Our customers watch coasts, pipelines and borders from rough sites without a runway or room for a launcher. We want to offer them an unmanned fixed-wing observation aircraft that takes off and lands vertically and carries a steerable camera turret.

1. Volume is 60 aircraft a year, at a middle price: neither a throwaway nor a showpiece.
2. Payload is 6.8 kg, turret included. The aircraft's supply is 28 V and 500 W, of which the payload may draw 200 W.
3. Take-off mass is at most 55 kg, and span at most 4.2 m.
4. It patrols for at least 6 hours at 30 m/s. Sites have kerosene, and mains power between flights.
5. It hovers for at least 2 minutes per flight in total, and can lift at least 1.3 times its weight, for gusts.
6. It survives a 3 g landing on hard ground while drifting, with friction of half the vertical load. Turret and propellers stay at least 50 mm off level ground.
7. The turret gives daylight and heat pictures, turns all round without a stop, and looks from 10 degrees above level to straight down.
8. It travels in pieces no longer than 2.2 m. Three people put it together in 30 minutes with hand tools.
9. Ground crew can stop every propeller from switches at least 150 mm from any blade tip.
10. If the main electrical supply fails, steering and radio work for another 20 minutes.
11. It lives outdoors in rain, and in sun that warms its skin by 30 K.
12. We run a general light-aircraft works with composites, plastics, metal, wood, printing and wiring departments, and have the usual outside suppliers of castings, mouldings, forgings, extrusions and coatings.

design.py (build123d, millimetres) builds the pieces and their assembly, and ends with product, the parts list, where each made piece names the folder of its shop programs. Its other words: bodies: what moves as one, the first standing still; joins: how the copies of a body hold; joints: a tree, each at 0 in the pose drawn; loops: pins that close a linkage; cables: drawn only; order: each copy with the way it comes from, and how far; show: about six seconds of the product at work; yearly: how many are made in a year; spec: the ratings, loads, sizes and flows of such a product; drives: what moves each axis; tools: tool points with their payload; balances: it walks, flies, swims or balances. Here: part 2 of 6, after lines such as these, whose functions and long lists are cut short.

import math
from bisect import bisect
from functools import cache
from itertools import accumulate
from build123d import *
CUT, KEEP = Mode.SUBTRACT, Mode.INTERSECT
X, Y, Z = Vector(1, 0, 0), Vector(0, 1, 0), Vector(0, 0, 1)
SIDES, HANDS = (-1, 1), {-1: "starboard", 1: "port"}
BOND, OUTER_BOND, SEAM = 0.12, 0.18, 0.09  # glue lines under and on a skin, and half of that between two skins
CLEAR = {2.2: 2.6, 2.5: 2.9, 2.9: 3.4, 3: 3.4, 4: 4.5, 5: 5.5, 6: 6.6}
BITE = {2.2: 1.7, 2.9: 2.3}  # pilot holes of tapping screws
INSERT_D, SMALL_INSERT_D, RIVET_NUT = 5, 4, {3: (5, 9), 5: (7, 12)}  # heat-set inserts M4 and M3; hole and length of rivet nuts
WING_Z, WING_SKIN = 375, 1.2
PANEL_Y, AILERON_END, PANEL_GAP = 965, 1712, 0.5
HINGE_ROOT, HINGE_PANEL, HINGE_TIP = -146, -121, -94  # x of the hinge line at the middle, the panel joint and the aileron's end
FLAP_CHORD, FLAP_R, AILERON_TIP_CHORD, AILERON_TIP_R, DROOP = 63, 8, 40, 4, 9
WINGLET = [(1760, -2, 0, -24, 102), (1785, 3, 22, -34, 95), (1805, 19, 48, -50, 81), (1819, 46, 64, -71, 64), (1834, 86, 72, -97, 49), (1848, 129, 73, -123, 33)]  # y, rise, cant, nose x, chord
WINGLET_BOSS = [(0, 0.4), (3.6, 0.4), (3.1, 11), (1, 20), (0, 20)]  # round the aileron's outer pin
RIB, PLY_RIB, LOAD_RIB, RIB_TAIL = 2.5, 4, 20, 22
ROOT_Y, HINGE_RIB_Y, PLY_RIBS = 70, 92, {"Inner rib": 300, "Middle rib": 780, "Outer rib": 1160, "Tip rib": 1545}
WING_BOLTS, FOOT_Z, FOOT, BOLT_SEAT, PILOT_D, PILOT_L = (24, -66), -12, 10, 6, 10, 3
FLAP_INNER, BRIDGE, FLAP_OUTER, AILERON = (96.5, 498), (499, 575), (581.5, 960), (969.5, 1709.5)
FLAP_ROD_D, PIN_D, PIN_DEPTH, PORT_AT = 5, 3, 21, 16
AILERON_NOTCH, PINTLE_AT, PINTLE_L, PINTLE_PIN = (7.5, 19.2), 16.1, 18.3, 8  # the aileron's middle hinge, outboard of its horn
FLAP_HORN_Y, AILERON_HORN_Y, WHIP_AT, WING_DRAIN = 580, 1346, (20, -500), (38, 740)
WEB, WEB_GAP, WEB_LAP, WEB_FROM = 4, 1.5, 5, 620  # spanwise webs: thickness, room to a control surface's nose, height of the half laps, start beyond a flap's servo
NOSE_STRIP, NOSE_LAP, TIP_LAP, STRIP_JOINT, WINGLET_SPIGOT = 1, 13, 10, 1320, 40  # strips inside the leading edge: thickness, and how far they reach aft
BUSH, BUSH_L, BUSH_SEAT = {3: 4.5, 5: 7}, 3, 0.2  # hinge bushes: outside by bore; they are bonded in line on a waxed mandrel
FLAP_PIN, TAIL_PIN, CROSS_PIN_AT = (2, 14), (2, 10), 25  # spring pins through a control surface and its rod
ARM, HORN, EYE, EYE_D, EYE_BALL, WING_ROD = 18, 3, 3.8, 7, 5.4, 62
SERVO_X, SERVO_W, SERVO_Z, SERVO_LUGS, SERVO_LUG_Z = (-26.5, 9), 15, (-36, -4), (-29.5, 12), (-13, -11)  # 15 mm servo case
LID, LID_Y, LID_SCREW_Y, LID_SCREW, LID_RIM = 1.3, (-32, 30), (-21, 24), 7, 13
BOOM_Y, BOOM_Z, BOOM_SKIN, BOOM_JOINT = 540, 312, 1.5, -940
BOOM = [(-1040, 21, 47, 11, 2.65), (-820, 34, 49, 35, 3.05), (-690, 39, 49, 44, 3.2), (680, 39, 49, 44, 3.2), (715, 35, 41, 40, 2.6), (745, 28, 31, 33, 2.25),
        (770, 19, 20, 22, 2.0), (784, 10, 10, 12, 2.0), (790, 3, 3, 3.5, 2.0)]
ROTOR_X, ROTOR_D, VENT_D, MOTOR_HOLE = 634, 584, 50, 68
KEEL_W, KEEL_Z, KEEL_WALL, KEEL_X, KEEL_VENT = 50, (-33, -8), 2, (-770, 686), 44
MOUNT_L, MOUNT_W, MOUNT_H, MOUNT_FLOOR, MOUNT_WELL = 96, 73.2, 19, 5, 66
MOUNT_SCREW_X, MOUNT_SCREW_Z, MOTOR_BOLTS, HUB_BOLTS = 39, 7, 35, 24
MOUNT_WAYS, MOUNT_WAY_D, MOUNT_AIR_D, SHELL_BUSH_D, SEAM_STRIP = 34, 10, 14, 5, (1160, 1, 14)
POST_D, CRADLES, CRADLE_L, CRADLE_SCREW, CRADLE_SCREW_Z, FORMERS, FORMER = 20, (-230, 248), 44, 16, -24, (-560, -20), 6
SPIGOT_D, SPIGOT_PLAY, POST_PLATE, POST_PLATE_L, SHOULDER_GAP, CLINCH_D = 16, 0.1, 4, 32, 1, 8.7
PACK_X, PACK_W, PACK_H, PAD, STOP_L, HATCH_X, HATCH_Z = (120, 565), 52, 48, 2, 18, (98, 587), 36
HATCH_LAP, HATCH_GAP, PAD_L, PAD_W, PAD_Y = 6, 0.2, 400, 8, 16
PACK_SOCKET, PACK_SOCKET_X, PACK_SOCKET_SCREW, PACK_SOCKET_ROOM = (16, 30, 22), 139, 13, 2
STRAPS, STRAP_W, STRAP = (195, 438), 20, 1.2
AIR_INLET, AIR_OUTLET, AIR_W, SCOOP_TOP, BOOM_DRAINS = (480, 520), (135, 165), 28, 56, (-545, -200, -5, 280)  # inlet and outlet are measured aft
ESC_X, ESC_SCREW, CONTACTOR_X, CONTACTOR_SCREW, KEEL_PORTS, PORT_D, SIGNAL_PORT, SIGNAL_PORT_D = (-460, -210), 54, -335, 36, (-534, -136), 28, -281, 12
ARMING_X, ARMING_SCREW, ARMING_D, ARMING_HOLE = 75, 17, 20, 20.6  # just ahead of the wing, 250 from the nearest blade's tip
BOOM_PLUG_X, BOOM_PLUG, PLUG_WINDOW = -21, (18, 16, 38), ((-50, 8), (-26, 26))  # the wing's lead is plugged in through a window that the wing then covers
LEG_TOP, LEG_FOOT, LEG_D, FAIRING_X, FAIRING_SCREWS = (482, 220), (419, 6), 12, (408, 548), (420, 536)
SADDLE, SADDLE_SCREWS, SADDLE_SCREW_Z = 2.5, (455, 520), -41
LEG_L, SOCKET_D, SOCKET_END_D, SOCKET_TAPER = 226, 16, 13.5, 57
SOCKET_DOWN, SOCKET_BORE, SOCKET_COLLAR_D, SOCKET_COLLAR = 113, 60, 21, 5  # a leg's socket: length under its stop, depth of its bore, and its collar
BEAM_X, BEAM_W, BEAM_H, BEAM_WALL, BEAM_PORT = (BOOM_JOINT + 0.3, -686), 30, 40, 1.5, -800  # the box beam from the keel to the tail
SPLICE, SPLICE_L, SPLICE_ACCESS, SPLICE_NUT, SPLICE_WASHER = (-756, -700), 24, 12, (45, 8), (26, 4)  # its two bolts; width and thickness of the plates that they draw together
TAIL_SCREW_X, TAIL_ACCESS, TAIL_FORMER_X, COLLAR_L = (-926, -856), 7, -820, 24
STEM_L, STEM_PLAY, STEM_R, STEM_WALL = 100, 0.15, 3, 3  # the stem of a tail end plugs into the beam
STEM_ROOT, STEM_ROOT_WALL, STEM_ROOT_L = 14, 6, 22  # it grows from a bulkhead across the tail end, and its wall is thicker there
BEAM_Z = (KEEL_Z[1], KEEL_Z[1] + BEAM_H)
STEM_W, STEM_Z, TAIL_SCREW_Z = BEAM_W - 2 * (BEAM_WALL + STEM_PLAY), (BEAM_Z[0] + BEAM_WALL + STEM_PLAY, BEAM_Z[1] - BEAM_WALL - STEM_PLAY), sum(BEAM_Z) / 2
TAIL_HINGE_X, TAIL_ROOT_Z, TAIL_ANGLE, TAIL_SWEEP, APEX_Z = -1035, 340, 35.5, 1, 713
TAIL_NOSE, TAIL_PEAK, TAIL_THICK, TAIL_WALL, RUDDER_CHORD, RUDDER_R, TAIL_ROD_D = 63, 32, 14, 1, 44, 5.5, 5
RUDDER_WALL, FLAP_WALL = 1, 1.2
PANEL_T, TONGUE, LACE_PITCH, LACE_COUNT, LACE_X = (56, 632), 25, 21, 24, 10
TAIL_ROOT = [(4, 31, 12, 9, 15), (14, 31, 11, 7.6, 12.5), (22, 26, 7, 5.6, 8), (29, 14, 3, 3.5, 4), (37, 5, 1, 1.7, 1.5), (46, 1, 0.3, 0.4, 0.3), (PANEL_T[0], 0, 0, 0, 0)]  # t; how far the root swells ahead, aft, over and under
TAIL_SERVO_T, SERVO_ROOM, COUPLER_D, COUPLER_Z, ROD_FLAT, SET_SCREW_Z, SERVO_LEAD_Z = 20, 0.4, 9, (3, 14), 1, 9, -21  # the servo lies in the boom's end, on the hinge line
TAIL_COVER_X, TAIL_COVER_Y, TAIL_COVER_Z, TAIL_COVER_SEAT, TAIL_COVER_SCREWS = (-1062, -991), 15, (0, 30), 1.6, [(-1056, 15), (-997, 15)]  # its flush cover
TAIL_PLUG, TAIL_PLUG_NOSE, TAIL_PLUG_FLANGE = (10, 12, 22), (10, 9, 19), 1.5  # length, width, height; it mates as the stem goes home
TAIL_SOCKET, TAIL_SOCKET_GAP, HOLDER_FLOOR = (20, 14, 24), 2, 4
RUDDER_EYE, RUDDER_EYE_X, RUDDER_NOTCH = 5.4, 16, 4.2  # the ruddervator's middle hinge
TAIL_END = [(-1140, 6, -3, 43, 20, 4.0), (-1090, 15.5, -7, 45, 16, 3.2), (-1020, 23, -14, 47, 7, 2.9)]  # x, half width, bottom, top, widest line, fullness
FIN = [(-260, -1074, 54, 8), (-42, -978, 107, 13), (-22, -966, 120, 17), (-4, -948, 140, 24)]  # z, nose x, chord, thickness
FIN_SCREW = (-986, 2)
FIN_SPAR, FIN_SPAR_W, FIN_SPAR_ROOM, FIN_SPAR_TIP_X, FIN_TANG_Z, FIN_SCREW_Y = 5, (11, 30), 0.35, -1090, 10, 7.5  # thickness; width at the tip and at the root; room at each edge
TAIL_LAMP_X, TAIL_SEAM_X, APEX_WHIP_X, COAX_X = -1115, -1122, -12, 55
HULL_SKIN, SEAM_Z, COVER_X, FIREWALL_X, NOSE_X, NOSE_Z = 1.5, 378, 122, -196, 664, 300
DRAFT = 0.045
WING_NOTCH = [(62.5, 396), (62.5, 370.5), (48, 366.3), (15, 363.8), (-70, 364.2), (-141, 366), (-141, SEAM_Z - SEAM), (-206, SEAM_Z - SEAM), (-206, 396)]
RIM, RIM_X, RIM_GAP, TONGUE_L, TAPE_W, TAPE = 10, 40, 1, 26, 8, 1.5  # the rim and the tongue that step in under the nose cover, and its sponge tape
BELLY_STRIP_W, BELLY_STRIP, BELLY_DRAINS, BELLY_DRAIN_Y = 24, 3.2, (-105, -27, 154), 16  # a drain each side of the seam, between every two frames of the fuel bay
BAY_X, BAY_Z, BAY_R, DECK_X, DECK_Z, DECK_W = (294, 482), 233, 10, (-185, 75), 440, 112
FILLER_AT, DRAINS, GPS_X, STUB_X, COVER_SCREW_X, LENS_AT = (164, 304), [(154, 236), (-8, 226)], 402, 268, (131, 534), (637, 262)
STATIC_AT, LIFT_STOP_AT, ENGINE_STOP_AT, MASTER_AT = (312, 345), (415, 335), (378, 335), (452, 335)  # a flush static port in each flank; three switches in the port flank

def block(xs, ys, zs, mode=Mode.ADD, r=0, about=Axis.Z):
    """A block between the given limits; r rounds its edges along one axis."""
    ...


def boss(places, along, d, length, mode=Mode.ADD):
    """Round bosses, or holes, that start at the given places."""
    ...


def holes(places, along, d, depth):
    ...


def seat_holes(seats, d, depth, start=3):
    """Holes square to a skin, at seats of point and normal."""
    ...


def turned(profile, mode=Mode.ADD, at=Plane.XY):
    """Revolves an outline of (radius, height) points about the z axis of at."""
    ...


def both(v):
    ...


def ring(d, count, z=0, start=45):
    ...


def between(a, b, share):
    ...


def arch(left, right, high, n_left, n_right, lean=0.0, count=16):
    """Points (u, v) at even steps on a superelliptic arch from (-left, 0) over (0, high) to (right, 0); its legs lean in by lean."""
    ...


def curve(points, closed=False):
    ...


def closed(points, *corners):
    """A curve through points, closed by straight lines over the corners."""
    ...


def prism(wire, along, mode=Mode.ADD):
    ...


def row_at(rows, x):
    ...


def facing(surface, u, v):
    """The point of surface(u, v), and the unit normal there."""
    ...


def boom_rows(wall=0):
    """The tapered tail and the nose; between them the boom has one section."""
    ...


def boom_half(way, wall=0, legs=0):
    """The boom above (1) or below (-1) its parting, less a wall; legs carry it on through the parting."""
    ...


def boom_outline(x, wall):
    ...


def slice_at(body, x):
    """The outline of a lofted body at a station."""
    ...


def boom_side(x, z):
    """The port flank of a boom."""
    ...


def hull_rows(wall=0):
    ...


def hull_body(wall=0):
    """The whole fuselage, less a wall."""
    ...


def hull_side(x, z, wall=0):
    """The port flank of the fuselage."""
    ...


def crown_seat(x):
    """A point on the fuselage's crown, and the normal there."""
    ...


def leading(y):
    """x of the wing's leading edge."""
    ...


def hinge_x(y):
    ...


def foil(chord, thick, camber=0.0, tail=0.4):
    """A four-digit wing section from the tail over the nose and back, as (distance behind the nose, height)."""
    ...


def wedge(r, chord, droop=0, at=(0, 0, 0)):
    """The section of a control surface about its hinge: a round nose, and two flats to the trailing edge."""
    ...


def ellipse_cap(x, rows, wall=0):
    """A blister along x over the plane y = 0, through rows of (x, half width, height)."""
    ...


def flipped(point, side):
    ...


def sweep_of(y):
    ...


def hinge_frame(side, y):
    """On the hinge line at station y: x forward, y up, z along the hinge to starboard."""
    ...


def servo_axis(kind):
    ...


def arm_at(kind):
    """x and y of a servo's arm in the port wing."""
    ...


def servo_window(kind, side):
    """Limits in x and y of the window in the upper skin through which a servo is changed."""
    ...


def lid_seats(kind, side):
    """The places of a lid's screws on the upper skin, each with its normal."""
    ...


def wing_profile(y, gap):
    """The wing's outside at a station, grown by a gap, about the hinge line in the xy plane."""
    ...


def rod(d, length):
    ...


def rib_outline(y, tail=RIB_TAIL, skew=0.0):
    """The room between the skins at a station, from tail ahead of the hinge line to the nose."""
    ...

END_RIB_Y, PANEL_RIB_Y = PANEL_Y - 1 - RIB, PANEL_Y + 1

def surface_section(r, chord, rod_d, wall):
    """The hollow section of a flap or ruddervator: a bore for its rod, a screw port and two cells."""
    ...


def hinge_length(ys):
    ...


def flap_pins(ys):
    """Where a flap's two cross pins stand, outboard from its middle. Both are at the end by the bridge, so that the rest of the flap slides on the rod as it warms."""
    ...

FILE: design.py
FLAP_ROD_Y = (HINGE_RIB_Y, PANEL_Y - 1)
on_flap_rod = lambda y: (y - FLAP_ROD_Y[0]) / math.cos(sweep_of(BOOM_Y))
FLAP_PINS = [*(on_flap_rod(sum(FLAP_INNER) / 2) + z for z in flap_pins(FLAP_INNER)), *(on_flap_rod(FLAP_HORN_Y) + (HORN + hinge_length(FLAP_OUTER)) / 2 + z for z in flap_pins(FLAP_OUTER))]
FLAP_BUSHES = [on_flap_rod(HINGE_RIB_Y + RIB / 2), *(on_flap_rod(sum(BRIDGE) / 2) + z for z in both((hinge_length(BRIDGE) - BUSH_L) / 2)), on_flap_rod(END_RIB_Y + RIB / 2)]


def make_flap_rod():
    """Hinge pin and torque rod of both flaps. With its cross pins punched out, it draws out at the panel joint."""
    with BuildPart() as part:
        boss([(0, 0, 0)], Z, FLAP_ROD_D, hinge_length(FLAP_ROD_Y))
        holes([(0, -FLAP_ROD_D, z) for z in FLAP_PINS], Y, FLAP_PIN[0], 2 * FLAP_ROD_D)
    return part.part


def make_flap_bridge():
    """The fixed trailing edge over a boom, in which the flap rod turns."""
    half = hinge_length(BRIDGE) / 2
    with BuildPart() as part:
        prism(wedge(FLAP_R, FLAP_CHORD, DROOP, (0, 0, -half)), Z * 2 * half)
        extrude(Pos(0, 0, -half) * (rib_outline(BRIDGE[1], 2) & Face(Wire.make_rect(2 * (FLAP_R + WEB_GAP - BOND), 60))), 2 * half, Z)
        holes([(0, 0, -half)], Z, FLAP_ROD_D + 0.8, 2 * half)
        for way in SIDES:
            holes([(0, 0, way * half)], -Z * way, BUSH[FLAP_ROD_D] + BUSH_SEAT, BUSH_L + 0.1)
    return part.part


AILERON_L = hinge_length(AILERON)
AILERON_HORN_AT = (AILERON_HORN_Y - AILERON[0]) / math.cos(sweep_of(AILERON_HORN_Y))
AILERON_CUTS = [((-26, -5), both(HORN / 2 + 0.1)), ((-7, 9), AILERON_NOTCH), ((-PINTLE_L - 1.7, 0), (PINTLE_AT - 0.1, PINTLE_AT + HORN + 0.1))]  # x, z from the horn: horn's slot, hinge's notch, pintle's slot


def make_aileron():
    with BuildPart() as part:
        add(Solid.make_loft([wedge(FLAP_R, FLAP_CHORD), wedge(AILERON_TIP_R, AILERON_TIP_CHORD, at=(0, 0, AILERON_L))], True))
        holes([(0, 0, 0)], Z, PIN_D + 0.05, PIN_DEPTH)
        holes([(0, 0, AILERON_L)], -Z, PIN_D + 0.05, PIN_DEPTH)
        for xs, zs in AILERON_CUTS:
            block(xs, both(20), [AILERON_HORN_AT + z for z in zs], CUT, HORN / 2 + 0.05, Axis.Y)
    return part.part


def make_pintle_plate():
    """It carries the pin of an aileron's middle hinge, which turns in the servo's rib."""
    with BuildPart() as part:
        with BuildSketch():
            Circle(4.5)
            Polygon((0, -4.4), (0, 4.4), (-PINTLE_L, 3.5), (-PINTLE_L, -3.5), align=None)
        extrude(amount=HORN)
        holes([(0, 0, 0)], Z, PIN_D - 0.02, HORN)
    return part.part


def make_horn(kind):
    """A plate that carries the pushrod's pin over the hinge: on the end of a flap, in the slot of an aileron."""
    with BuildPart() as part:
        with BuildSketch():
            if kind == "aileron":
                Polygon((-7.2, -8.2), (-14, -9.5), (-22.4, -8.2), (-24.2, 1), (-2.5, ARM + 2.4), (2.4, ARM - 2.5), (-7.6, 7), (-8, 3.6), align=None)
            else:
                add(Face(wedge(FLAP_R, FLAP_CHORD, DROOP)))
                Polygon((-24, -1), (-5, 3), (-3.5, 9), (2.4, ARM - 2.5), (-2.5, ARM + 2.4), align=None)
                with Locations((-32 - FLAP_CHORD / 2, 0)):
                    Rectangle(FLAP_CHORD, 40, mode=CUT)
                Circle(FLAP_ROD_D / 2 + 0.05, mode=CUT)
                with Locations(Rot(0, 0, DROOP) * Pos(-PORT_AT, 0)):
                    Circle(CLEAR[2.2] / 2, mode=CUT)
            with Locations((0, ARM)):
                Circle(EYE_D / 2 + 0.3)
                Circle(2.5 / 2, mode=CUT)
        extrude(amount=HORN)
    return part.part


BLISTER = [(-27, 9.2, 23.5), (-12, 9.6, 25), (4, 9.6, 25.5), (17, 9, 24), (27, 7, 20), (36, 4, 14)]  # from the servo's axis: x, half width, height


def make_servo_lid(kind, side):
    """The lid on a servo's window, with a blister over the arm that is open to the rear."""
    (rear, front), ys = servo_window(kind, 1)[0], [arm_at(kind)[1] + v for v in LID_Y]
    u, v = servo_axis(kind)
    over_arm = Pos(0, 0, -WING_Z) * hinge_frame(1, FLAP_HORN_Y if kind == "flap" else AILERON_HORN_Y) * Pos(0, v, 2.4)

    def wing(gap):
        return Solid.make_loft([Plane((hinge_x(y), y, 0), X, -Y) * wing_profile(y, gap) for y in (ys[0] - 2, ys[1] + 2)], True)
    with BuildPart() as part:
        add(wing(OUTER_BOND + LID))
        block((rear - LID_RIM, front + LID_RIM), ys, (3, 40), KEEP, 8)
        add(over_arm * ellipse_cap(u, [(x, half + 4, high) for x, half, high in BLISTER]))
        add(over_arm * Pos(0, -0.1, 0) * ellipse_cap(u, [(x - 1, half + 2, high) for x, half, high in BLISTER[:-1]], LID), mode=CUT)
        add(over_arm * Solid.make_box(u + BLISTER[0][0] - 0.3, 30, 15, Plane((0, -2, -7.5))), mode=CUT)
        add(wing(OUTER_BOND), mode=CUT)
        seat_holes(lid_seats(kind, 1), CLEAR[3], 1)
        if side < 0:
            mirror(about=Plane.XZ, mode=Mode.REPLACE)
    return part.part


def make_servo_fairing():
    """The low oval under an aileron's servo."""
    with BuildPart() as part:
        add(Solid.make_loft([Wire([Edge.make_ellipse(a, b, Plane((0, 0, z)))]) for a, b, z in ((27, 17, 0), (25.5, 16, 1.6), (19, 12, 4.2), (8, 5, 5.8))]))
    return part.part


def make_winglet(side):
    """The wing's tip beyond the aileron, which bends up into the winglet; its spigot is bonded between the skins."""
    def station(y, rise, cant, nose, chord, thick):
        c, s = math.cos(math.radians(cant)), math.sin(math.radians(cant))
        return closed([(nose - u, y - AILERON_END - (h := v - 0.07 * (u - chord / 3) * c) * s, rise + h * c) for u, v in foil(chord, thick, chord * 0.02)])
    root = (AILERON_END + SEAM, -0.6, 0, leading(AILERON_END), leading(AILERON_END) - HINGE_TIP + AILERON_TIP_CHORD - 2, 14.5)
    spigot = Plane((hinge_x(AILERON_END), 4, 0), X, -Y) * rib_outline(AILERON_END + 4, 10)
    hinge = Plane((HINGE_TIP, 0, 0), z_dir=(math.sin(sweep_of(1500)), math.cos(sweep_of(1500)), 0))
    with BuildPart() as part:
        add(Solid.make_loft([station(*root)] + [station(*row, row[4] * 0.115) for row in WINGLET]))
        extrude(spigot, WINGLET_SPIGOT + 4, -Y)
        turned(WINGLET_BOSS, at=hinge)
        for d, depth in ((PIN_D + 0.6, 10), (BUSH[PIN_D] + BUSH_SEAT, BUSH_L + 0.3)):
            holes([hinge.origin], hinge.z_dir, d, depth)
        if side < 0:
            mirror(about=Plane.XZ, mode=Mode.REPLACE)
    return part.part


# ======================================================================== Booms, legs and tail
ROTOR_XS = both(ROTOR_X)
HATCH_SCREWS = (PACK_X[0] - STOP_L / 2 - 0.5, PACK_X[1] + STOP_L / 2 + 0.5)
STOP_XS = (*HATCH_SCREWS, *(-x for x in HATCH_SCREWS[::-1]))
BOOM_TOP, BOOM_BOTTOM = BOOM[3][2], -BOOM[3][3]


def flank_seat(x, z, side):
    """A point on a boom's flank, and the outward normal."""
    point, normal = facing(boom_side, x, z)
    return Vector(flipped(point, side)), Vector(flipped(-normal, side))


MOUNT_SEATS = [(Vector(x + u, s * boom_side(0, MOUNT_SCREW_Z - 1.7)[1], MOUNT_SCREW_Z), Y * s) for x in ROTOR_XS for u in both(MOUNT_SCREW_X) for s in SIDES]
CRADLE_SEATS = [flank_seat(x + u, CRADLE_SCREW_Z, s) for x in CRADLES for u in both(CRADLE_SCREW) for s in SIDES]
SADDLE_SEATS = [flank_seat(x, SADDLE_SCREW_Z, s) for x in SADDLE_SCREWS for s in SIDES]
TAIL_SEATS = [(Vector(x, s * boom_side(x, TAIL_SCREW_Z)[1], TAIL_SCREW_Z), Y * s) for x in TAIL_SCREW_X for s in SIDES]
BEAM_SEATS, STEM_SEATS = ([(Vector(point.X, out.Y * width / 2, point.Z), out) for point, out in TAIL_SEATS] for width in (BEAM_W, STEM_W))
LEG_UP = (Vector(LEG_TOP[0], 0, LEG_TOP[1]) - Vector(LEG_FOOT[0], 0, LEG_FOOT[1])).normalized()


def on_leg(z):
    """The point of a leg's axis at a height in the boom."""
    return Vector(LEG_TOP[0] + (z + BOOM_Z - LEG_TOP[1]) * LEG_UP.X / LEG_UP.Z, 0, z)


SOCKET_STOP = Vector(LEG_FOOT[0], 0, LEG_FOOT[1] - BOOM_Z) + LEG_UP * (LEG_L - SOCKET_BORE + SOCKET_DOWN)  # where a leg socket's collar bears on the leg block
BOOM_TOP_HOLES = [*(((x, 0), MOTOR_HOLE) for x in ROTOR_XS), *(((x, 0), POST_D + 2) for x in WING_BOLTS), ((ARMING_X, 0), ARMING_HOLE), *(((x, 0), SPLICE_ACCESS) for x in SPLICE)]
BOOM_BOTTOM_HOLES = [*(((x, 0), VENT_D) for x in ROTOR_XS), *(((x, 0), 8) for x in FAIRING_SCREWS), ((round(on_leg(BOOM_BOTTOM).X), 0), SOCKET_COLLAR_D + 3)]
BOOM_TOP_SEATS = [(MOUNT_SEATS, SHELL_BUSH_D), (TAIL_SEATS, TAIL_ACCESS)]
BOOM_BOTTOM_SEATS = [(CRADLE_SEATS + SADDLE_SEATS, CLEAR[3]), ([(Vector(x, 0, BOOM_BOTTOM), -Z) for x in BOOM_DRAINS], 3)]


def boom_shell(way):
    add(boom_half(way))
    add(boom_half(way, BOOM_SKIN, 1), mode=CUT)
    block((BOOM_JOINT + SEAM, BOOM[-1][0] + 5), both(50), (way * SEAM, way * 60), KEEP)


def make_boom_upper_shell():
    with BuildPart() as part:
        boom_shell(1)
        for at, d in BOOM_TOP_HOLES:
            holes([(*at, 20)], Z, d, 40)
        for way in SIDES:
            block([way * x for x in HATCH_X], both(50), (HATCH_Z, 60), CUT)  # over the controllers and over the pack
        block(*PLUG_WINDOW, (HATCH_Z, 60), CUT, 6.5)
        for seats, d in BOOM_TOP_SEATS:
            seat_holes(seats, d, 5)
    return part.part


def make_boom_lower_shell():
    with BuildPart() as part:
        boom_shell(-1)
        for at, d in BOOM_BOTTOM_HOLES:
            holes([(*at, -20)], -Z, d, 40)
        for seats, d in BOOM_BOTTOM_SEATS:
            seat_holes(seats, d, 5)
    return part.part


def make_seam_strip():
    """Bonded inside the seam, it sets the upper shell on the lower and gives their joint a lap."""
    with BuildPart() as part:
        block(*(both(size / 2) for size in SEAM_STRIP))
    return part.part


HATCH_ENDS, HATCH_TOP = (HATCH_X[0] - HATCH_LAP, HATCH_X[1] + HATCH_LAP), BOOM_TOP + HATCH_GAP + BOOM_SKIN


def make_hatch(windows=()):
    """It laps over the rim of its opening all round, and sheds the rain."""
    with BuildPart() as part:
        prism(boom_outline(0, -HATCH_GAP - BOOM_SKIN).moved(Pos(HATCH_ENDS[0], 0, 0)), X * (HATCH_ENDS[1] - HATCH_ENDS[0]))
        prism(boom_outline(0, -HATCH_GAP), X * 600, CUT)
        block((0, 600), both(50), (HATCH_Z - HATCH_LAP, 60), KEEP)
        holes([(x, 0, HATCH_Z) for x in HATCH_SCREWS], Z, CLEAR[4], 20)
        for xs in windows:
            block(xs, both(AIR_W / 2), (HATCH_Z, 60), CUT, 6.5)
    return part.part


def make_air_scoop():
    """The louvred rim under a rear rotor, whose wash it leads along the fins of both motor controllers."""
    half = (AIR_INLET[1] - AIR_INLET[0]) / 2
    with BuildPart() as part:
        add(Solid.make_loft([rounded_rectangle(both(half + grow), AIR_W / 2 + grow, 6.5 + grow, z) for grow, z in ((6, BOOM_TOP - 4), (1.5, SCOOP_TOP))], True))
        block(both(half), both(AIR_W / 2), (HATCH_Z, 60), CUT, 6.5)
        for x in (-half / 2, 0, half / 2):
            block((x - 0.6, x + 0.6), both(AIR_W / 2 + 0.5), (BOOM_TOP, SCOOP_TOP))
        prism(boom_outline(0, BOOM_TOP - HATCH_TOP - BOND).moved(Pos(-50, 0, 0)), X * 100, CUT)
    return part.part


under_motors = lambda places: [(x + u, v) for x in ROTOR_XS for u, v, _ in places]
KEEL_UNITS = [*((x, ESC_SCREW) for x in ESC_X), (CONTACTOR_X, CONTACTOR_SCREW), (ARMING_X, ARMING_SCREW), (PACK_SOCKET_X, PACK_SOCKET_SCREW)]
KEEL_SCREWS = [x + u for x, reach in KEEL_UNITS for u in both(reach)]
KEEL_TOP_HOLES = [(under_motors(ring(MOTOR_BOLTS, 4)), CLEAR[4]), (under_motors(ring(MOUNT_WAYS, 4, start=0)), MOUNT_WAY_D + 2), ([(x, 0) for x in ROTOR_XS], MOUNT_AIR_D),
                  ([(x, 0) for x in WING_BOLTS], SPIGOT_D + SPIGOT_PLAY), ([(x, 0) for x in KEEL_PORTS], PORT_D), ([(SIGNAL_PORT, 0)], SIGNAL_PORT_D),
                  ([(x, 0) for x in KEEL_SCREWS], RIVET_NUT[3][0]), ([(x, 0) for x in SPLICE], CLEAR[6])]
KEEL_BOTTOM_HOLES = [([(x, 0) for x in ROTOR_XS], KEEL_VENT), ([(x, 0) for x in WING_BOLTS], CLEAR[6]), ([(x, 0) for x in FAIRING_SCREWS], RIVET_NUT[5][0])]
LEG_HOLE = (on_leg(KEEL_Z[0] - 4), LEG_UP, SOCKET_D, 36)


def make_keel():
    """The box beam in a boom, which carries the motors, the pack, the leg and the tail beam, and is the way for their cables."""
    with BuildPart() as part:
        block(KEEL_X, both(KEEL_W / 2), KEEL_Z, r=2, about=Axis.X)
        block(KEEL_X, both(KEEL_W / 2 - KEEL_WALL), (KEEL_Z[0] + KEEL_WALL, KEEL_Z[1] - KEEL_WALL), CUT, 0.5, Axis.X)
        for groups, z, way in ((KEEL_TOP_HOLES, KEEL_Z[1], -Z), (KEEL_BOTTOM_HOLES, KEEL_Z[0], Z)):
            for places, d in groups:
                holes([(*at, z) for at in places], way, d, 5)
        holes(LEG_HOLE[:1], *LEG_HOLE[1:])
    return part.part


BEAM_HOLES = [([(Vector(x, 0, BEAM_Z[0]), -Z) for x in SPLICE], CLEAR[6]), ([(Vector(x, 0, BEAM_Z[1]), Z) for x in SPLICE], SPLICE_ACCESS),
              ([(Vector(BEAM_PORT, 0, BEAM_Z[0]), -Z)], SIGNAL_PORT_D), (BEAM_SEATS, CLEAR[3])]


def make_tail_beam():
    """Bolted on the end of the keel, it carries the tail and the fin on which the aircraft lands; the shell only fairs it."""
    with BuildPart() as part:
        block(BEAM_X, both(BEAM_W / 2), BEAM_Z, r=2, about=Axis.X)
        block(BEAM_X, both(BEAM_W / 2 - BEAM_WALL), (BEAM_Z[0] + BEAM_WALL, BEAM_Z[1] - BEAM_WALL), CUT, 0.5, Axis.X)
        for seats, d in BEAM_HOLES:
            seat_holes(seats, d, 5)
    return part.part


def make_splice_plate(width, thick, bore):
    """Inside the keel or the tail beam, it leads a splice bolt's pull into the side walls."""
    with BuildPart() as part:
        block(both(SPLICE_L / 2), both(width / 2), (0, thick), r=3)
        holes([(0, 0, 0)], Z, bore, thick)
    return part.part


def make_motor_mount():
    """The motor's four screws clamp it on the keel; a key reaches them through the vent."""
    with BuildPart() as part:
        with BuildSketch():
            RectangleRounded(MOUNT_L, MOUNT_W, 3)
        extrude(amount=MOUNT_H)
        holes([(0, 0, MOUNT_FLOOR)], Z, MOUNT_WELL, MOUNT_H)
        holes(ring(MOTOR_BOLTS, 4), Z, CLEAR[4], MOUNT_FLOOR)
        holes(ring(MOUNT_WAYS, 4, start=0), Z, MOUNT_WAY_D, MOUNT_FLOOR)
        holes([(0, 0, 0)], Z, MOUNT_AIR_D, MOUNT_FLOOR)
        for side in SIDES:
            holes([(x, side * MOUNT_W / 2, MOUNT_SCREW_Z - KEEL_Z[1]) for x in both(MOUNT_SCREW_X)], -Y * side, 3, 10)
    return part.part


POST_Z = KEEL_Z[0] + KEEL_WALL + POST_PLATE
POST_L, SHOULDER = WING_Z + FOOT_Z - BOOM_Z - POST_Z, KEEL_Z[1] + POST_PLATE + SHOULDER_GAP - POST_Z
PILOT = [(PILOT_D / 2 - 0.05, 0), (PILOT_D / 2 - 0.05, 2), (PILOT_D / 2 - 0.55, 2.5)]
POST_FOOT = [*((r, -z) for r, z in PILOT[::-1]), (SPIGOT_D / 2 - 0.55, 0), (SPIGOT_D / 2 - 0.05, 0.5), (SPIGOT_D / 2 - 0.05, SHOULDER), (POST_D / 2, SHOULDER)]
POST_HEAD = [(POST_D / 2, POST_L - 0.5), (POST_D / 2 - 0.5, POST_L), *((r, POST_L + z) for r, z in PILOT)]

POST_PLATES = {"Upper post plate": (KEEL_W - 2, SPIGOT_D + SPIGOT_PLAY), "Inner post plate": (KEEL_W - 5, PILOT_D + SPIGOT_PLAY), "Lower post plate": (KEEL_W - 2, CLINCH_D)}  # width, bore


def make_boom_post():
    """It stands on the inner plate alone, with its shoulder clear. One bolt runs through it from the top of the wing to a nut under the keel."""
    with BuildPart() as part:
        turned([(CLEAR[6] / 2, POST_FOOT[0][1]), *POST_FOOT, *POST_HEAD, (CLEAR[6] / 2, POST_HEAD[-1][1])])
    return part.part


def make_post_plate(width, bore):
    """Over, in and under the keel at each post, it leads the post's load into the keel's side walls."""
    with BuildPart() as part:
        block(both(POST_PLATE_L / 2), both(width / 2), (0, POST_PLATE), r=3)
        holes([(0, 0, 0)], Z, bore, POST_PLATE)
    return part.part


def keel_saddle(length, top):
    """What lies between the keel and the lower shell, up to a height."""
    prism(boom_outline(0, BOOM_SKIN + BOND).moved(Pos(-length / 2, 0, 0)), X * length)
    block(both(length), both(50), (top, 60), CUT)
    block(both(length), both(KEEL_W / 2 + 0.15), (KEEL_Z[0] - 0.15, 60), CUT)


def make_boom_cradle():
    with BuildPart() as part:
        keel_saddle(CRADLE_L, KEEL_Z[1])
        block(both(CRADLE_SCREW - 6), both(50), (KEEL_Z[0] + 4, 0), CUT)
        seat_holes([(p - X * CRADLES[0], n) for p, n in CRADLE_SEATS[:4]], BITE[2.9], 10)
    return part.part


def make_boom_former():
    with BuildPart() as part:
        prism(Plane.YZ.to_local_coords(boom_outline(0, BOOM_SKIN + BOND)), Z * FORMER)
        block(both(50), (KEEL_Z[1], 60), (0, FORMER), CUT)
        block(both(KEEL_W / 2 + 0.15), (KEEL_Z[0] - 0.15, 60), (0, FORMER), CUT)
    return part.part


def make_tail_former():
    with BuildPart() as part:
        prism(Plane.YZ.to_local_coords(boom_outline(TAIL_FORMER_X, BOOM_SKIN + BOND)).moved(Pos(0, 0, -TAIL_FORMER_X)), Z * FORMER)
        block(both(BEAM_W / 2 + BOND), (BEAM_Z[0] - BOND, BEAM_Z[1] + BOND), (0, FORMER), CUT, 2)
    return part.part


def make_tail_collar():
    """It carries the end of the shell on the tail beam."""
    ends = (BOOM_JOINT + 0.3, BOOM_JOINT + COLLAR_L)
    with BuildPart() as part:
        add(Solid.make_loft([boom_outline(x, BOOM_SKIN + BOND) for x in ends], True))
        block(ends, both(BEAM_W / 2 + BOND), (BEAM_Z[0] - BOND, BEAM_Z[1] + BOND), CUT, 2, Axis.X)
        seat_holes(TAIL_SEATS[:2], TAIL_ACCESS, 16)
    return part.part


def make_leg_block():
    """It is the end stop of the leg's socket, and lets the pack's front strap pass under the keel."""
    middle = sum(FAIRING_X) / 2
    with BuildPart() as part:
        keel_saddle(FAIRING_X[1] - FAIRING_X[0], KEEL_Z[0] + 8)
        holes([(x - middle, 0, -50) for x in FAIRING_SCREWS], Z, CLEAR[5], 20)
        holes([SOCKET_STOP - X * middle], LEG_UP, SOCKET_D + 0.6, 20)
        holes([SOCKET_STOP - X * middle], -LEG_UP, SOCKET_COLLAR_D + 0.6, 12)
        block([STRAPS[1] - middle + u for u in both(STRAP_W / 2 + 1)], both(PACK_W / 2 + STRAP + 0.3), (KEEL_Z[0] - STRAP - 0.3, 0), CUT, 4.5, Axis.X)
        seat_holes([(p - X * middle, n) for p, n in SADDLE_SEATS], BITE[2.9], 10)
    return part.part


def make_pack_stop():
    """The post at each end of a hatch, which is screwed to it; the front pair are the end stops of the lift pack."""
    with BuildPart() as part:
        prism(boom_outline(0, BOOM_SKIN + 0.2).moved(Pos(-STOP_L / 2, 0, 0)), X * STOP_L)
        block((STOP_L / 2 - 0.1, STOP_L / 2 + 12), both(PACK_W / 2 + 3), (KEEL_Z[1], 20))
        block(both(40), both(PACK_W / 2 + 3), (KEEL_Z[1] + 0.1, 60), KEEP)
        block((STOP_L / 2, 40), both(PACK_W / 2 + 0.3), (-20, 60), CUT)
        block(both(40), both(18), (-2, 28), CUT, 6, Axis.X)
        boss([(0, 0, HATCH_Z)], Z, 12, BOOM_TOP + 0.1 - HATCH_Z)
        holes([(0, 0, 60)], -Z, INSERT_D, 23)
    return part.part


LEG_RAKE, SOCKET_UP = round(LEG_UP.get_angle(Z), 1), round((KEEL_Z[1] - SOCKET_STOP.Z) / LEG_UP.Z, 1)
FAIRING_SEAT = BOOM_BOTTOM - SADDLE


def make_leg_fairing():
    """A saddle on the boom's belly and a streamlined socket for the leg; its origin lies on the boom's axis over the socket's mouth."""
    mouth, middle = Vector(0, 0, LEG_TOP[1] - BOOM_Z), sum(FAIRING_X) / 2 - LEG_TOP[0]
    with BuildPart() as part:
        prism(boom_outline(0, -SADDLE).moved(Pos(FAIRING_X[0] - LEG_TOP[0], 0, 0)), X * (FAIRING_X[1] - FAIRING_X[0]))
        block([x - LEG_TOP[0] for x in FAIRING_X], both(27), (-25, -60), KEEP, 20)
        rows = [(0, 10.5, 9.5, mouth.Z), (-1, 28, 12, mouth.Z + 21), (middle + 3, 48, 16, BOOM_BOTTOM - 5), (middle + 3, 52, 19, BOOM_BOTTOM + 4)]
        add(Solid.make_loft([Wire([Edge.make_ellipse(a, b, Plane((x, 0, z)))]) for x, a, b, z in rows], True))
        prism(boom_outline(0, -0.3).moved(Pos(-100, 0, 0)), X * 200, CUT)
        holes([mouth - LEG_UP * 10], LEG_UP, SOCKET_D + 0.1, 70)
        holes([SOCKET_STOP - LEG_UP * (SOCKET_COLLAR + BOND) - X * LEG_TOP[0]], LEG_UP, SOCKET_COLLAR_D + 0.4, 10)
        holes([(x - LEG_TOP[0], 0, -60) for x in FAIRING_SCREWS], Z, CLEAR[5], 20)
        seat_holes([(p - X * LEG_TOP[0], n) for p, n in SADDLE_SEATS], CLEAR[3], 1)
    return part.part


SOCKET_SHANK = SOCKET_D / 2 - 0.05
SOCKET_LOWER = [(SOCKET_END_D / 2, -SOCKET_DOWN), (SOCKET_SHANK, SOCKET_TAPER - SOCKET_DOWN), (SOCKET_SHANK, -SOCKET_COLLAR), (SOCKET_COLLAR_D / 2, -SOCKET_COLLAR)]
SOCKET_UPPER = [(SOCKET_COLLAR_D / 2, 0), (SOCKET_SHANK, 0), (SOCKET_SHANK, SOCKET_UP + 4)]


def make_leg_socket():
    """The leg butts in its blind bore. Its collar takes the thrust; its solid shank runs on through both walls of the keel, which take the bending, and ends flush with the upper one."""
    with BuildPart() as part:
        turned([(0, -SOCKET_DOWN), *SOCKET_LOWER, *SOCKET_UPPER, (0, SOCKET_UP + 4)])
        holes([(0, 0, -SOCKET_DOWN)], Z, LEG_D + 0.1, SOCKET_BORE)
        split(bisect_by=Plane((0, 0, SOCKET_UP), z_dir=(-math.tan(math.radians(LEG_RAKE)), 0, 1)), keep=Keep.BOTTOM)
    return part.part


def make_leg():
    return rod(LEG_D, LEG_L)


def make_foot():
    with BuildPart() as part:
        with BuildSketch():
            with Locations((-3, 0)):
                SlotOverall(30, 19)
        extrude(amount=3)
        add(Solid.make_loft([Wire([Edge.make_ellipse(a, b, Plane((x, 0, z)))]) for x, a, b, z in ((-2, 13, 9, 2.9), (2.4, 8.6, 8, 14))], True))
        holes([(0, 0, LEG_FOOT[1])], LEG_UP, LEG_D + 0.2, 20)
    return part.part


def tail_frame(side, t):
    """On a tail panel's hinge line: x forward, y out of the panel's upper face, z along the hinge to starboard."""
    c, s = math.cos(math.radians(TAIL_ANGLE)), math.sin(math.radians(TAIL_ANGLE))
    root = Plane((TAIL_HINGE_X, side * BOOM_Y, TAIL_ROOT_Z), X, (0, -c, side * s)).location
    return root * Rot(0, -side * TAIL_SWEEP, 0) * Pos(0, 0, side * t)


def stabiliser_outline(wall=0, tail=4):
    """The fixed part of a tail panel, from tail ahead of the hinge to the nose."""
    half, peak = TAIL_THICK / 2 - wall, TAIL_PEAK
    lip = (RUDDER_R + 0.4 - wall) + (tail - 4) * 0.07
    nose = Edge.make_ellipse(TAIL_NOSE - peak - 2.5 * wall, half, Plane((peak, 0, 0)), -90, 90)
    backs = [Edge.make_tangent_arc((peak, v * half), -X, (tail, v * lip)) for v in SIDES]
    return Wire([nose, *backs, Edge.make_line((tail, -lip), (tail, lip))])


def stabiliser_section():
    with BuildSketch() as sketch:
        add(Face(stabiliser_outline()))
        Circle(RUDDER_R + 0.6, mode=CUT)
        add(Face(stabiliser_outline(TAIL_WALL, RUDDER_R + 0.6 + TAIL_WALL)), mode=CUT)
    return sketch.sketch


PANEL_L = PANEL_T[1] - PANEL_T[0] - 0.4
LACES = [LACE_PITCH * (k - (LACE_COUNT - 1) / 2) for k in range(LACE_COUNT)]
RUDDER_T = (PANEL_T[0] + 1, PANEL_T[1] - 1)
TAIL_ROD_T = (TAIL_SERVO_T + COUPLER_Z[0] + 0.8, PANEL_T[1] + 12)
TAIL_PINS_T = [RUDDER_T[0] + k * CROSS_PIN_AT for k in (1, 2)]
TAIL_BUSHES = [PANEL_T[0] - BUSH_L / 2, sum(PANEL_T) / 2, PANEL_T[1] + BUSH_L / 2]
ROD_FLAT_L = COUPLER_Z[1] - COUPLER_Z[0] + 1


def make_stabiliser():
    with BuildPart() as part:
        extrude(stabiliser_section(), PANEL_L / 2, Z, both=True)
        holes([(LACE_X, -10, z) for z in LACES], Y, 3, 20)
        block((0, RUDDER_EYE_X), both(10), both(HORN / 2 + 0.1), CUT)
    return part.part


def make_tail_hinge():
    """Bonded into a stabiliser at half its length, it bears the ruddervator's rod."""
    with BuildPart() as part:
        with BuildSketch():
            add(Face(stabiliser_outline()))
            Rectangle(2 * RUDDER_EYE_X - 0.2, 20, mode=KEEP)
            Circle(RUDDER_EYE)
            Rectangle(5, 2 * RUDDER_EYE, align=(Align.MIN, Align.CENTER))
            Circle((BUSH[TAIL_ROD_D] + BUSH_SEAT) / 2, mode=CUT)
        extrude(amount=HORN, dir=Z)
    return part.part


def make_ruddervator():
    with BuildPart() as part:
        extrude(surface_section(RUDDER_R, RUDDER_CHORD, TAIL_ROD_D, RUDDER_WALL), (RUDDER_T[1] - RUDDER_T[0]) / 2, Z, both=True)
        block((-RUDDER_EYE - 1, 10), both(10), both(RUDDER_NOTCH / 2), CUT)
        holes([(0, -RUDDER_R, t - sum(RUDDER_T) / 2) for t in TAIL_PINS_T], Y, TAIL_PIN[0], 2 * RUDDER_R)
    return part.part


def make_tail_rod():
    """The ruddervator's hinge pin and torque rod: the servo drives it by the flat on its lower end."""
    with BuildPart() as part:
        boss([(0, 0, 0)], Z, TAIL_ROD_D, TAIL_ROD_T[1] - TAIL_ROD_T[0])
        block(both(TAIL_ROD_D), (-TAIL_ROD_D, ROD_FLAT - TAIL_ROD_D / 2), (0, ROD_FLAT_L), CUT)
        holes([(0, -TAIL_ROD_D, t - TAIL_ROD_T[0]) for t in TAIL_PINS_T], Y, TAIL_PIN[0], 2 * TAIL_ROD_D)
    return part.part


def tail_section(frame, ahead=0, aft=0, over=0, under=0):
    """The section of a whole tail panel, swollen by so much on each side."""
    points = []
    for k in range(-14, 15):
        turn = k * math.pi / 14
        share = (1 + math.cos(turn)) / 2
        x = between(-RUDDER_CHORD, TAIL_NOSE, share)
        if x > TAIL_PEAK:
            half = TAIL_THICK / 2 * max(1 - ((x - TAIL_PEAK) / (TAIL_NOSE - TAIL_PEAK)) ** 2, 0) ** 0.5
        else:
            half = between(TAIL_THICK / 2, RUDDER_R + 0.1, (1 - x / TAIL_PEAK) ** 2) if x > 0 else between(RUDDER_R + 0.1, 0.5, -x / RUDDER_CHORD)
        points.append((x + between(-aft, ahead, share), math.copysign(half, k) + (over if k > 0 else under) * math.sin(turn)))
    return frame * closed(points)


def plug_block(x, size, play=0.0, mode=Mode.ADD):
    """A part of the tail's connector, or the room for it, from x forward on the axis of the tail beam."""
    length, width, high = size
    block((x, x + length), both(width / 2 + play), [TAIL_SCREW_Z + z for z in both(high / 2 + play)], mode, 2 + play, Axis.X)


def make_socket_holder():
    """Bonded in the tail beam, it holds the socket that the tail's plug meets. Its origin lies at the stem's end."""
    with BuildPart() as part:
        block((TAIL_SOCKET_GAP, TAIL_SOCKET_GAP + TAIL_SOCKET[0] + HOLDER_FLOOR), both(BEAM_W / 2 - BEAM_WALL - BOND), (BEAM_Z[0] + BEAM_WALL + BOND, BEAM_Z[1] - BEAM_WALL - BOND), r=1, about=Axis.X)
        plug_block(TAIL_SOCKET_GAP, TAIL_SOCKET, 0.1, CUT)
        plug_block(TAIL_SOCKET_GAP + TAIL_SOCKET[0], TAIL_PLUG_NOSE, 0, CUT)
    return part.part


def fin_loft(rows):
    """A fin between rows of its table, with x counted from the boom's joint."""
    return Solid.make_loft([closed([(x - BOOM_JOINT - u, v, z) for u, v in foil(chord, thick, tail=0.6)]) for z, x, chord, thick in rows], True)


FIN_UP = Vector(FIN_SCREW[0] - FIN_SPAR_TIP_X, 0, FIN_SCREW[1] - FIN[0][0]).normalized()
FIN_SCREW_AT = Vector(FIN_SCREW[0] - BOOM_JOINT, 0, FIN_SCREW[1])


def fin_spar(play=0, edge=0, top=FIN_TANG_Z):
    """A fin's spar, or the room for it, with play at its faces and edges: it tapers up to the fin's root, and its tang is parallel."""
    rows = [(FIN[0][0] - play, FIN_SPAR_W[0]), (FIN[2][0], FIN_SPAR_W[1]), (top, FIN_SPAR_W[1])]
    edges = [[(FIN_SCREW_AT.X + (z - FIN_SCREW_AT.Z) * FIN_UP.X / FIN_UP.Z + way * (wide / 2 + edge), -FIN_SPAR / 2 - play, z) for z, wide in rows[::way]] for way in SIDES]
    return Solid.extrude(Face(Wire.make_polygon(edges[0] + edges[1])), Y * (FIN_SPAR + 2 * play))


FIN_SPAR_AT = Plane(FIN_SCREW_AT + Y * FIN_SPAR / 2, X, -Y)


def make_fin_spar():
    """It carries the landing, and its end is the fin's wearing shoe."""
    with BuildPart() as part:
        add(FIN_SPAR_AT.to_local_coords(fin_spar()))
        holes([(0, 0, 0)], Z, 3, FIN_SPAR)
    return part.part


def make_fin():
    """Bonded on its spar; one screw frees the two from the tail."""
    with BuildPart() as part:
        add(fin_loft([*FIN[:2], (FIN[2][0] - 0.2, *FIN[2][1:])]))
        add(fin_spar(BOND, FIN_SPAR_ROOM), mode=CUT)
        cells = [(z, *row_at(FIN, z)[1:]) for z in (-200, FIN[1][0])] + [(FIN[2][0], *FIN[2][1:])]
        add(fin_loft([(z, x - 0.43 * chord, 0.36 * chord, thick - 4.5) for z, x, chord, thick in cells]), mode=CUT)
    return part.part


def root_frame(t):
    """The port panel's frame, seen from the boom's joint."""
    return Pos(-BOOM_JOINT, -BOOM_Y, -BOOM_Z) * tail_frame(1, t)


@cache
def tail_body(wall=0):
    """The end of a boom, less a wall."""
    _, half, over, under, n = row_at(boom_rows(), BOOM_JOINT)
    wires = []
    for x, half, low, high, mid, n in [*TAIL_END[bool(wall):], (BOOM_JOINT - SEAM - 3 * wall, half, -under, over, 0, n)]:
        wires.append(Wire([curve([(x - BOOM_JOINT, way * u, mid + way * v) for u, v in arch(half - wall, half - wall, reach - wall, n, n, DRAFT * min(1, half / reach))]) for way, reach in ((1, high - mid), (-1, mid - low))]))
    return Solid.make_loft(wires)


def tail_cover_room(grow, y, mode):
    """The outline of a tail servo's cover, from y outward."""
    block([x - BOOM_JOINT + way * grow for x, way in zip(TAIL_COVER_X, SIDES)], (y, 40), [z + way * grow for z, way in zip(TAIL_COVER_Z, SIDES)], mode, 5 + grow, Axis.Y)


SERVO_FLANKS, SERVO_ENDS = both(SERVO_W / 2 + SERVO_ROOM), (-SERVO_X[1] - SERVO_ROOM, SERVO_ROOM - SERVO_X[0])
COVER_SCREW_AT = [Vector(x - BOOM_JOINT, TAIL_COVER_Y, z) for x, z in TAIL_COVER_SCREWS]


def make_tail_end(side):
    """The end of a boom, which flows into the root of the tail panel, with the socket of its ventral fin and the servo's pocket."""
    at_servo, up = root_frame(TAIL_SERVO_T), root_frame(0).z_axis.direction
    lugs_x = (-SERVO_LUGS[1] - 3 - SERVO_ROOM, 3 + SERVO_ROOM - SERVO_LUGS[0])
    with BuildPart() as root:
        add(Solid.make_loft([tail_section(root_frame(t), *swell) for t, *swell in TAIL_ROOT]))
        extrude(root_frame(PANEL_T[0] - 1) * Face(stabiliser_outline(TAIL_WALL + 0.15, 7.5)), TONGUE + 1, up)
    with BuildPart() as pockets:
        block(SERVO_ENDS, SERVO_FLANKS, (SERVO_LUG_Z[1], SERVO_Z[1] + SERVO_ROOM))
        block(lugs_x, SERVO_FLANKS, (-70, SERVO_LUG_Z[1]))
        boss([(-x, 0, SERVO_LUG_Z[1]) for x in SERVO_LUGS], Z, BITE[2.2], 9)
        boss([(0, 0, SERVO_Z[1])], Z, COUPLER_D + 1, COUPLER_Z[1] + 1 - SERVO_Z[1])
        boss([(0, 0, SET_SCREW_Z)], -Y, CLEAR[3], 20)
        boss([(0, 0, 0)], Z, TAIL_ROD_D + 0.6, PANEL_T[0] - TAIL_SERVO_T)
        boss([(0, 0, PANEL_T[0] - TAIL_SERVO_T - BUSH_L - 0.1)], Z, BUSH[TAIL_ROD_D] + BUSH_SEAT, 10)
        boss([(lugs_x[0] - 5, 0, SERVO_LEAD_Z)], X, 6, lugs_x[1] - lugs_x[0] + 10)
        boss([(COAX_X, 0, -12)], Z, 3, PANEL_T[0] + TONGUE + 13 - TAIL_SERVO_T)
    end = Face(slice_at(tail_body(), TAIL_SEAM_X - BOOM_JOINT))
    seam = Face(Wire.make_rect(80, 80, Plane(end.center(), Y, X))) - scale(end, (1, 0.94, 0.97), about=end.center(), mode=Mode.PRIVATE)
    with BuildPart() as sockets:
        add(fin_spar(3.5, 3.5, FIN_TANG_Z + 3))
        block([FIN_SCREW_AT.X + u for u in both(6)], both(40), (FIN[2][0], FIN_TANG_Z + 3))
        add(at_servo * Solid.make_box(lugs_x[1] - lugs_x[0] + 5, SERVO_W + 5, 70, Plane((lugs_x[0] - 2.5, -SERVO_W / 2 - 2.5, -60))))
        tail_cover_room(2, TAIL_COVER_Y - 2.5, Mode.ADD)
        boss(COVER_SCREW_AT, -Y, 7, 11)
        block((-STEM_ROOT, -2), both(40), (-40, 60))
        add(tail_body(1), mode=KEEP)
    with BuildPart() as part:
        add(tail_body())
        extrude(seam, 0.8, X, mode=CUT)
        add(fin_loft(FIN[2:]))
        add(root.part)
        block((-2, STEM_L), both(STEM_W / 2), STEM_Z, r=STEM_R, about=Axis.X)
        chamfer(part.faces().sort_by(Axis.X)[-1].edges(), 1.5)
        add(tail_body(2.2), mode=CUT)
        add(Solid.make_loft([Wire([Edge.make_ellipse(a, b, Plane((x - BOOM_JOINT, 0, z), Z, X))]) for x, z, a, b in ((-1134, 13, 12.5, 4.4), (-1088, 11, 15, 10.5))], True), mode=CUT)
        block((STEM_ROOT_L, STEM_L - TAIL_PLUG[0]), both(STEM_W / 2 - STEM_WALL), (STEM_Z[0] + STEM_WALL, STEM_Z[1] - STEM_WALL), CUT, STEM_R - STEM_WALL, Axis.X)
        plug_block(STEM_L - TAIL_PLUG[0], TAIL_PLUG, 0.1, CUT)
        add(sockets.part)
        block((-STEM_ROOT - 1, STEM_ROOT_L + 1), both(STEM_W / 2 - STEM_ROOT_WALL), (STEM_Z[0] + STEM_ROOT_WALL, STEM_Z[1] - STEM_ROOT_WALL), CUT, STEM_R, Axis.X)
        add(fin_spar(BOND, FIN_SPAR_ROOM), mode=CUT)
        tail_cover_room(0.3, TAIL_COVER_Y, CUT)
        add(at_servo * pockets.part, mode=CUT)
        holes(COVER_SCREW_AT, -Y, BITE[2.2], 9)
        for way in SIDES:
            boss([(x - BOOM_JOINT, way * (STEM_W / 2 - 1), TAIL_SCREW_Z) for x in TAIL_SCREW_X], -Y * way, 11, 6.5)
        seat_holes([(p - X * BOOM_JOINT, n) for p, n in STEM_SEATS], SMALL_INSERT_D, 9)
        holes([(TAIL_LAMP_X - BOOM_JOINT, 0, 60)], -Z, 6.2, 26)
        holes([(TAIL_LAMP_X - BOOM_JOINT, 0, 30)], X, 4, 30)
        holes([(TAIL_LAMP_X - BOOM_JOINT, 0, 28)], Z, 4, 8)
        for start, way, d in ((0, Y, CLEAR[3]), (FIN_SCREW_Y, Y, 6.2), (0, -Y, 5)):
            holes([FIN_SCREW_AT + Y * start], way, d, 30)
        holes([(-STEM_ROOT - 3, 0, -10)], -Z, 3, 20)  # a drain
        if side < 0:
            mirror(about=Plane.XZ, mode=Mode.REPLACE)
    return part.part


def make_tail_servo_cover(side):
    """It closes the pocket of the tail's servo, flush with the boom's outer flank."""
    with BuildPart() as room:
        block(SERVO_ENDS, SERVO_FLANKS, (SERVO_Z[0] - SERVO_ROOM, SERVO_Z[1]))
    with BuildPart() as part:
        add(tail_body())
        tail_cover_room(0, TAIL_COVER_Y, KEEP)
        add(root_frame(TAIL_SERVO_T) * room.part, mode=CUT)
        holes(COVER_SCREW_AT, Y, CLEAR[2.2], 20)
        holes([at + Y * TAIL_COVER_SEAT for at in COVER_SCREW_AT], Y, 4.8, 20)
        if side < 0:
            mirror(about=Plane.XZ, mode=Mode.REPLACE)
    return part.part


APEX = Pos(tail_frame(1, PANEL_T[1]).position.X, 0, APEX_Z)


def make_apex():
    """The bend that joins the two tail panels, with a tongue for each."""
    home = APEX.inverse()
    with BuildPart() as part:
        ends = [tail_section(home * tail_frame(side, PANEL_T[1])) for side in SIDES]
        add(Solid.make_loft([ends[0], tail_section(Plane((0, 0, 2.5), X, -Y).location), ends[1]]))
        for side in SIDES:
            frame = home * tail_frame(side, PANEL_T[1] + 1)
            down = frame.z_axis.direction * -side
            extrude(frame * Face(stabiliser_outline(TAIL_WALL + 0.15, 7.5)), TONGUE + 1, down)
            holes([frame.position - down * (TAIL_ROD_T[1] - PANEL_T[1] - 0.3)], down, TAIL_ROD_D + 0.6, 14)
            holes([frame.position - down * (BUSH_L - 0.9)], down, BUSH[TAIL_ROD_D] + BUSH_SEAT, BUSH_L + 1)
            holes([(frame * Pos(COAX_X, 0, 0)).position - down * 13], down, 3, TONGUE + 15)
        turned([(0, 4), (7, 4), (7, 9), (5, 12), (0, 12)], at=Plane((APEX_WHIP_X, 0, 0)))
        holes([(APEX_WHIP_X, 0, 12)], -Z, 6.2, 12)
        holes([(APEX_WHIP_X, 0, 2.5)], X, 5, COAX_X - APEX_WHIP_X - 6)
        block((COAX_X - 12, COAX_X + 0.5), both(15), (-0.5, 3.4), CUT)
    return part.part


# ======================================================================== Fuselage and engine frame
def hull_seat(x, z, side=-1):
    """A point on a flank, and the outward normal."""
    point, normal = facing(hull_side, x, z)
    return Vector(flipped(point, side)), Vector(flipped(-normal, side))


LENS_SEAT = (Vector(LENS_AT[0], 0, LENS_AT[1]), Vector(math.cos(math.radians(35)), 0, -math.sin(math.radians(35))))
STATIC_SEATS, SWITCH_SEATS = [hull_seat(*STATIC_AT, side) for side in SIDES], [hull_seat(*at, 1) for at in (LIFT_STOP_AT, ENGINE_STOP_AT, MASTER_AT)]
BELLY_SEATS = {side: [(Vector(x, side * BELLY_DRAIN_Y, row_at(hull_rows(), x)[2] + 1), -Z) for x in BELLY_DRAINS] for side in SIDES}
HULL_HOLES = [(hull_seat(*FILLER_AT), 10.5), *((hull_seat(*at), 5) for at in DRAINS), ((LENS_SEAT[0] - Y * 4, LENS_SEAT[1]), 4), (STATIC_SEATS[0], 4), *((seat, 5) for seat in BELLY_SEATS[-1])]
PORT_HULL_HOLES = [(STATIC_SEATS[1], 4), *((seat, 6.3) for seat in SWITCH_SEATS), *((seat, 5) for seat in BELLY_SEATS[1])]
COVER_SEATS = [crown_seat(x) for x in COVER_SCREW_X]
RIM_WALLS, RIM_Z, STEP_Z = (HULL_SKIN + RIM_GAP, 2 * HULL_SKIN + RIM_GAP), SEAM_Z + RIM, SEAM_Z - SEAM - HULL_SKIN


def wing_notch():
    with BuildSketch(Plane.XZ) as sketch:
        Polygon(*WING_NOTCH[::-1], align=None)
        fillet(sketch.vertices(), 3.5)
    return sketch.sketch


def hull_shell(xs, ys, zs, outer=0, inner=HULL_SKIN):
    """What lies between two depths under the fuselage's surface, within a block."""
    with BuildPart() as part:
        add(hull_body(outer))
        block(xs, ys, zs, KEEP)
        add(hull_body(inner), mode=CUT)
    return part.part


def make_hull(side):
    """Ahead of the wing its edge steps in and runs on under the covers, which lie flush."""
    xs, ys = (RIM_X, NOSE_X), (side * SEAM, side * 150)
    shells = [hull_shell((FIREWALL_X + 0.2, NOSE_X), ys, (150, SEAM_Z - SEAM)), hull_shell(xs, ys, (STEP_Z, SEAM_Z - SEAM), 0.7, RIM_WALLS[1] - 0.7), hull_shell(xs, ys, (STEP_Z, RIM_Z), *RIM_WALLS)]
    with BuildPart() as part:
        for shell in shells:
            add(shell)
        extrude(wing_notch(), 150, both=True, mode=CUT)
        block(BAY_X, both(150), (150, BAY_Z), CUT, BAY_R + 0.5, Axis.Y)
        for seat, d in HULL_HOLES if side < 0 else PORT_HULL_HOLES:
            seat_holes([seat], d, 5)
    return part.part
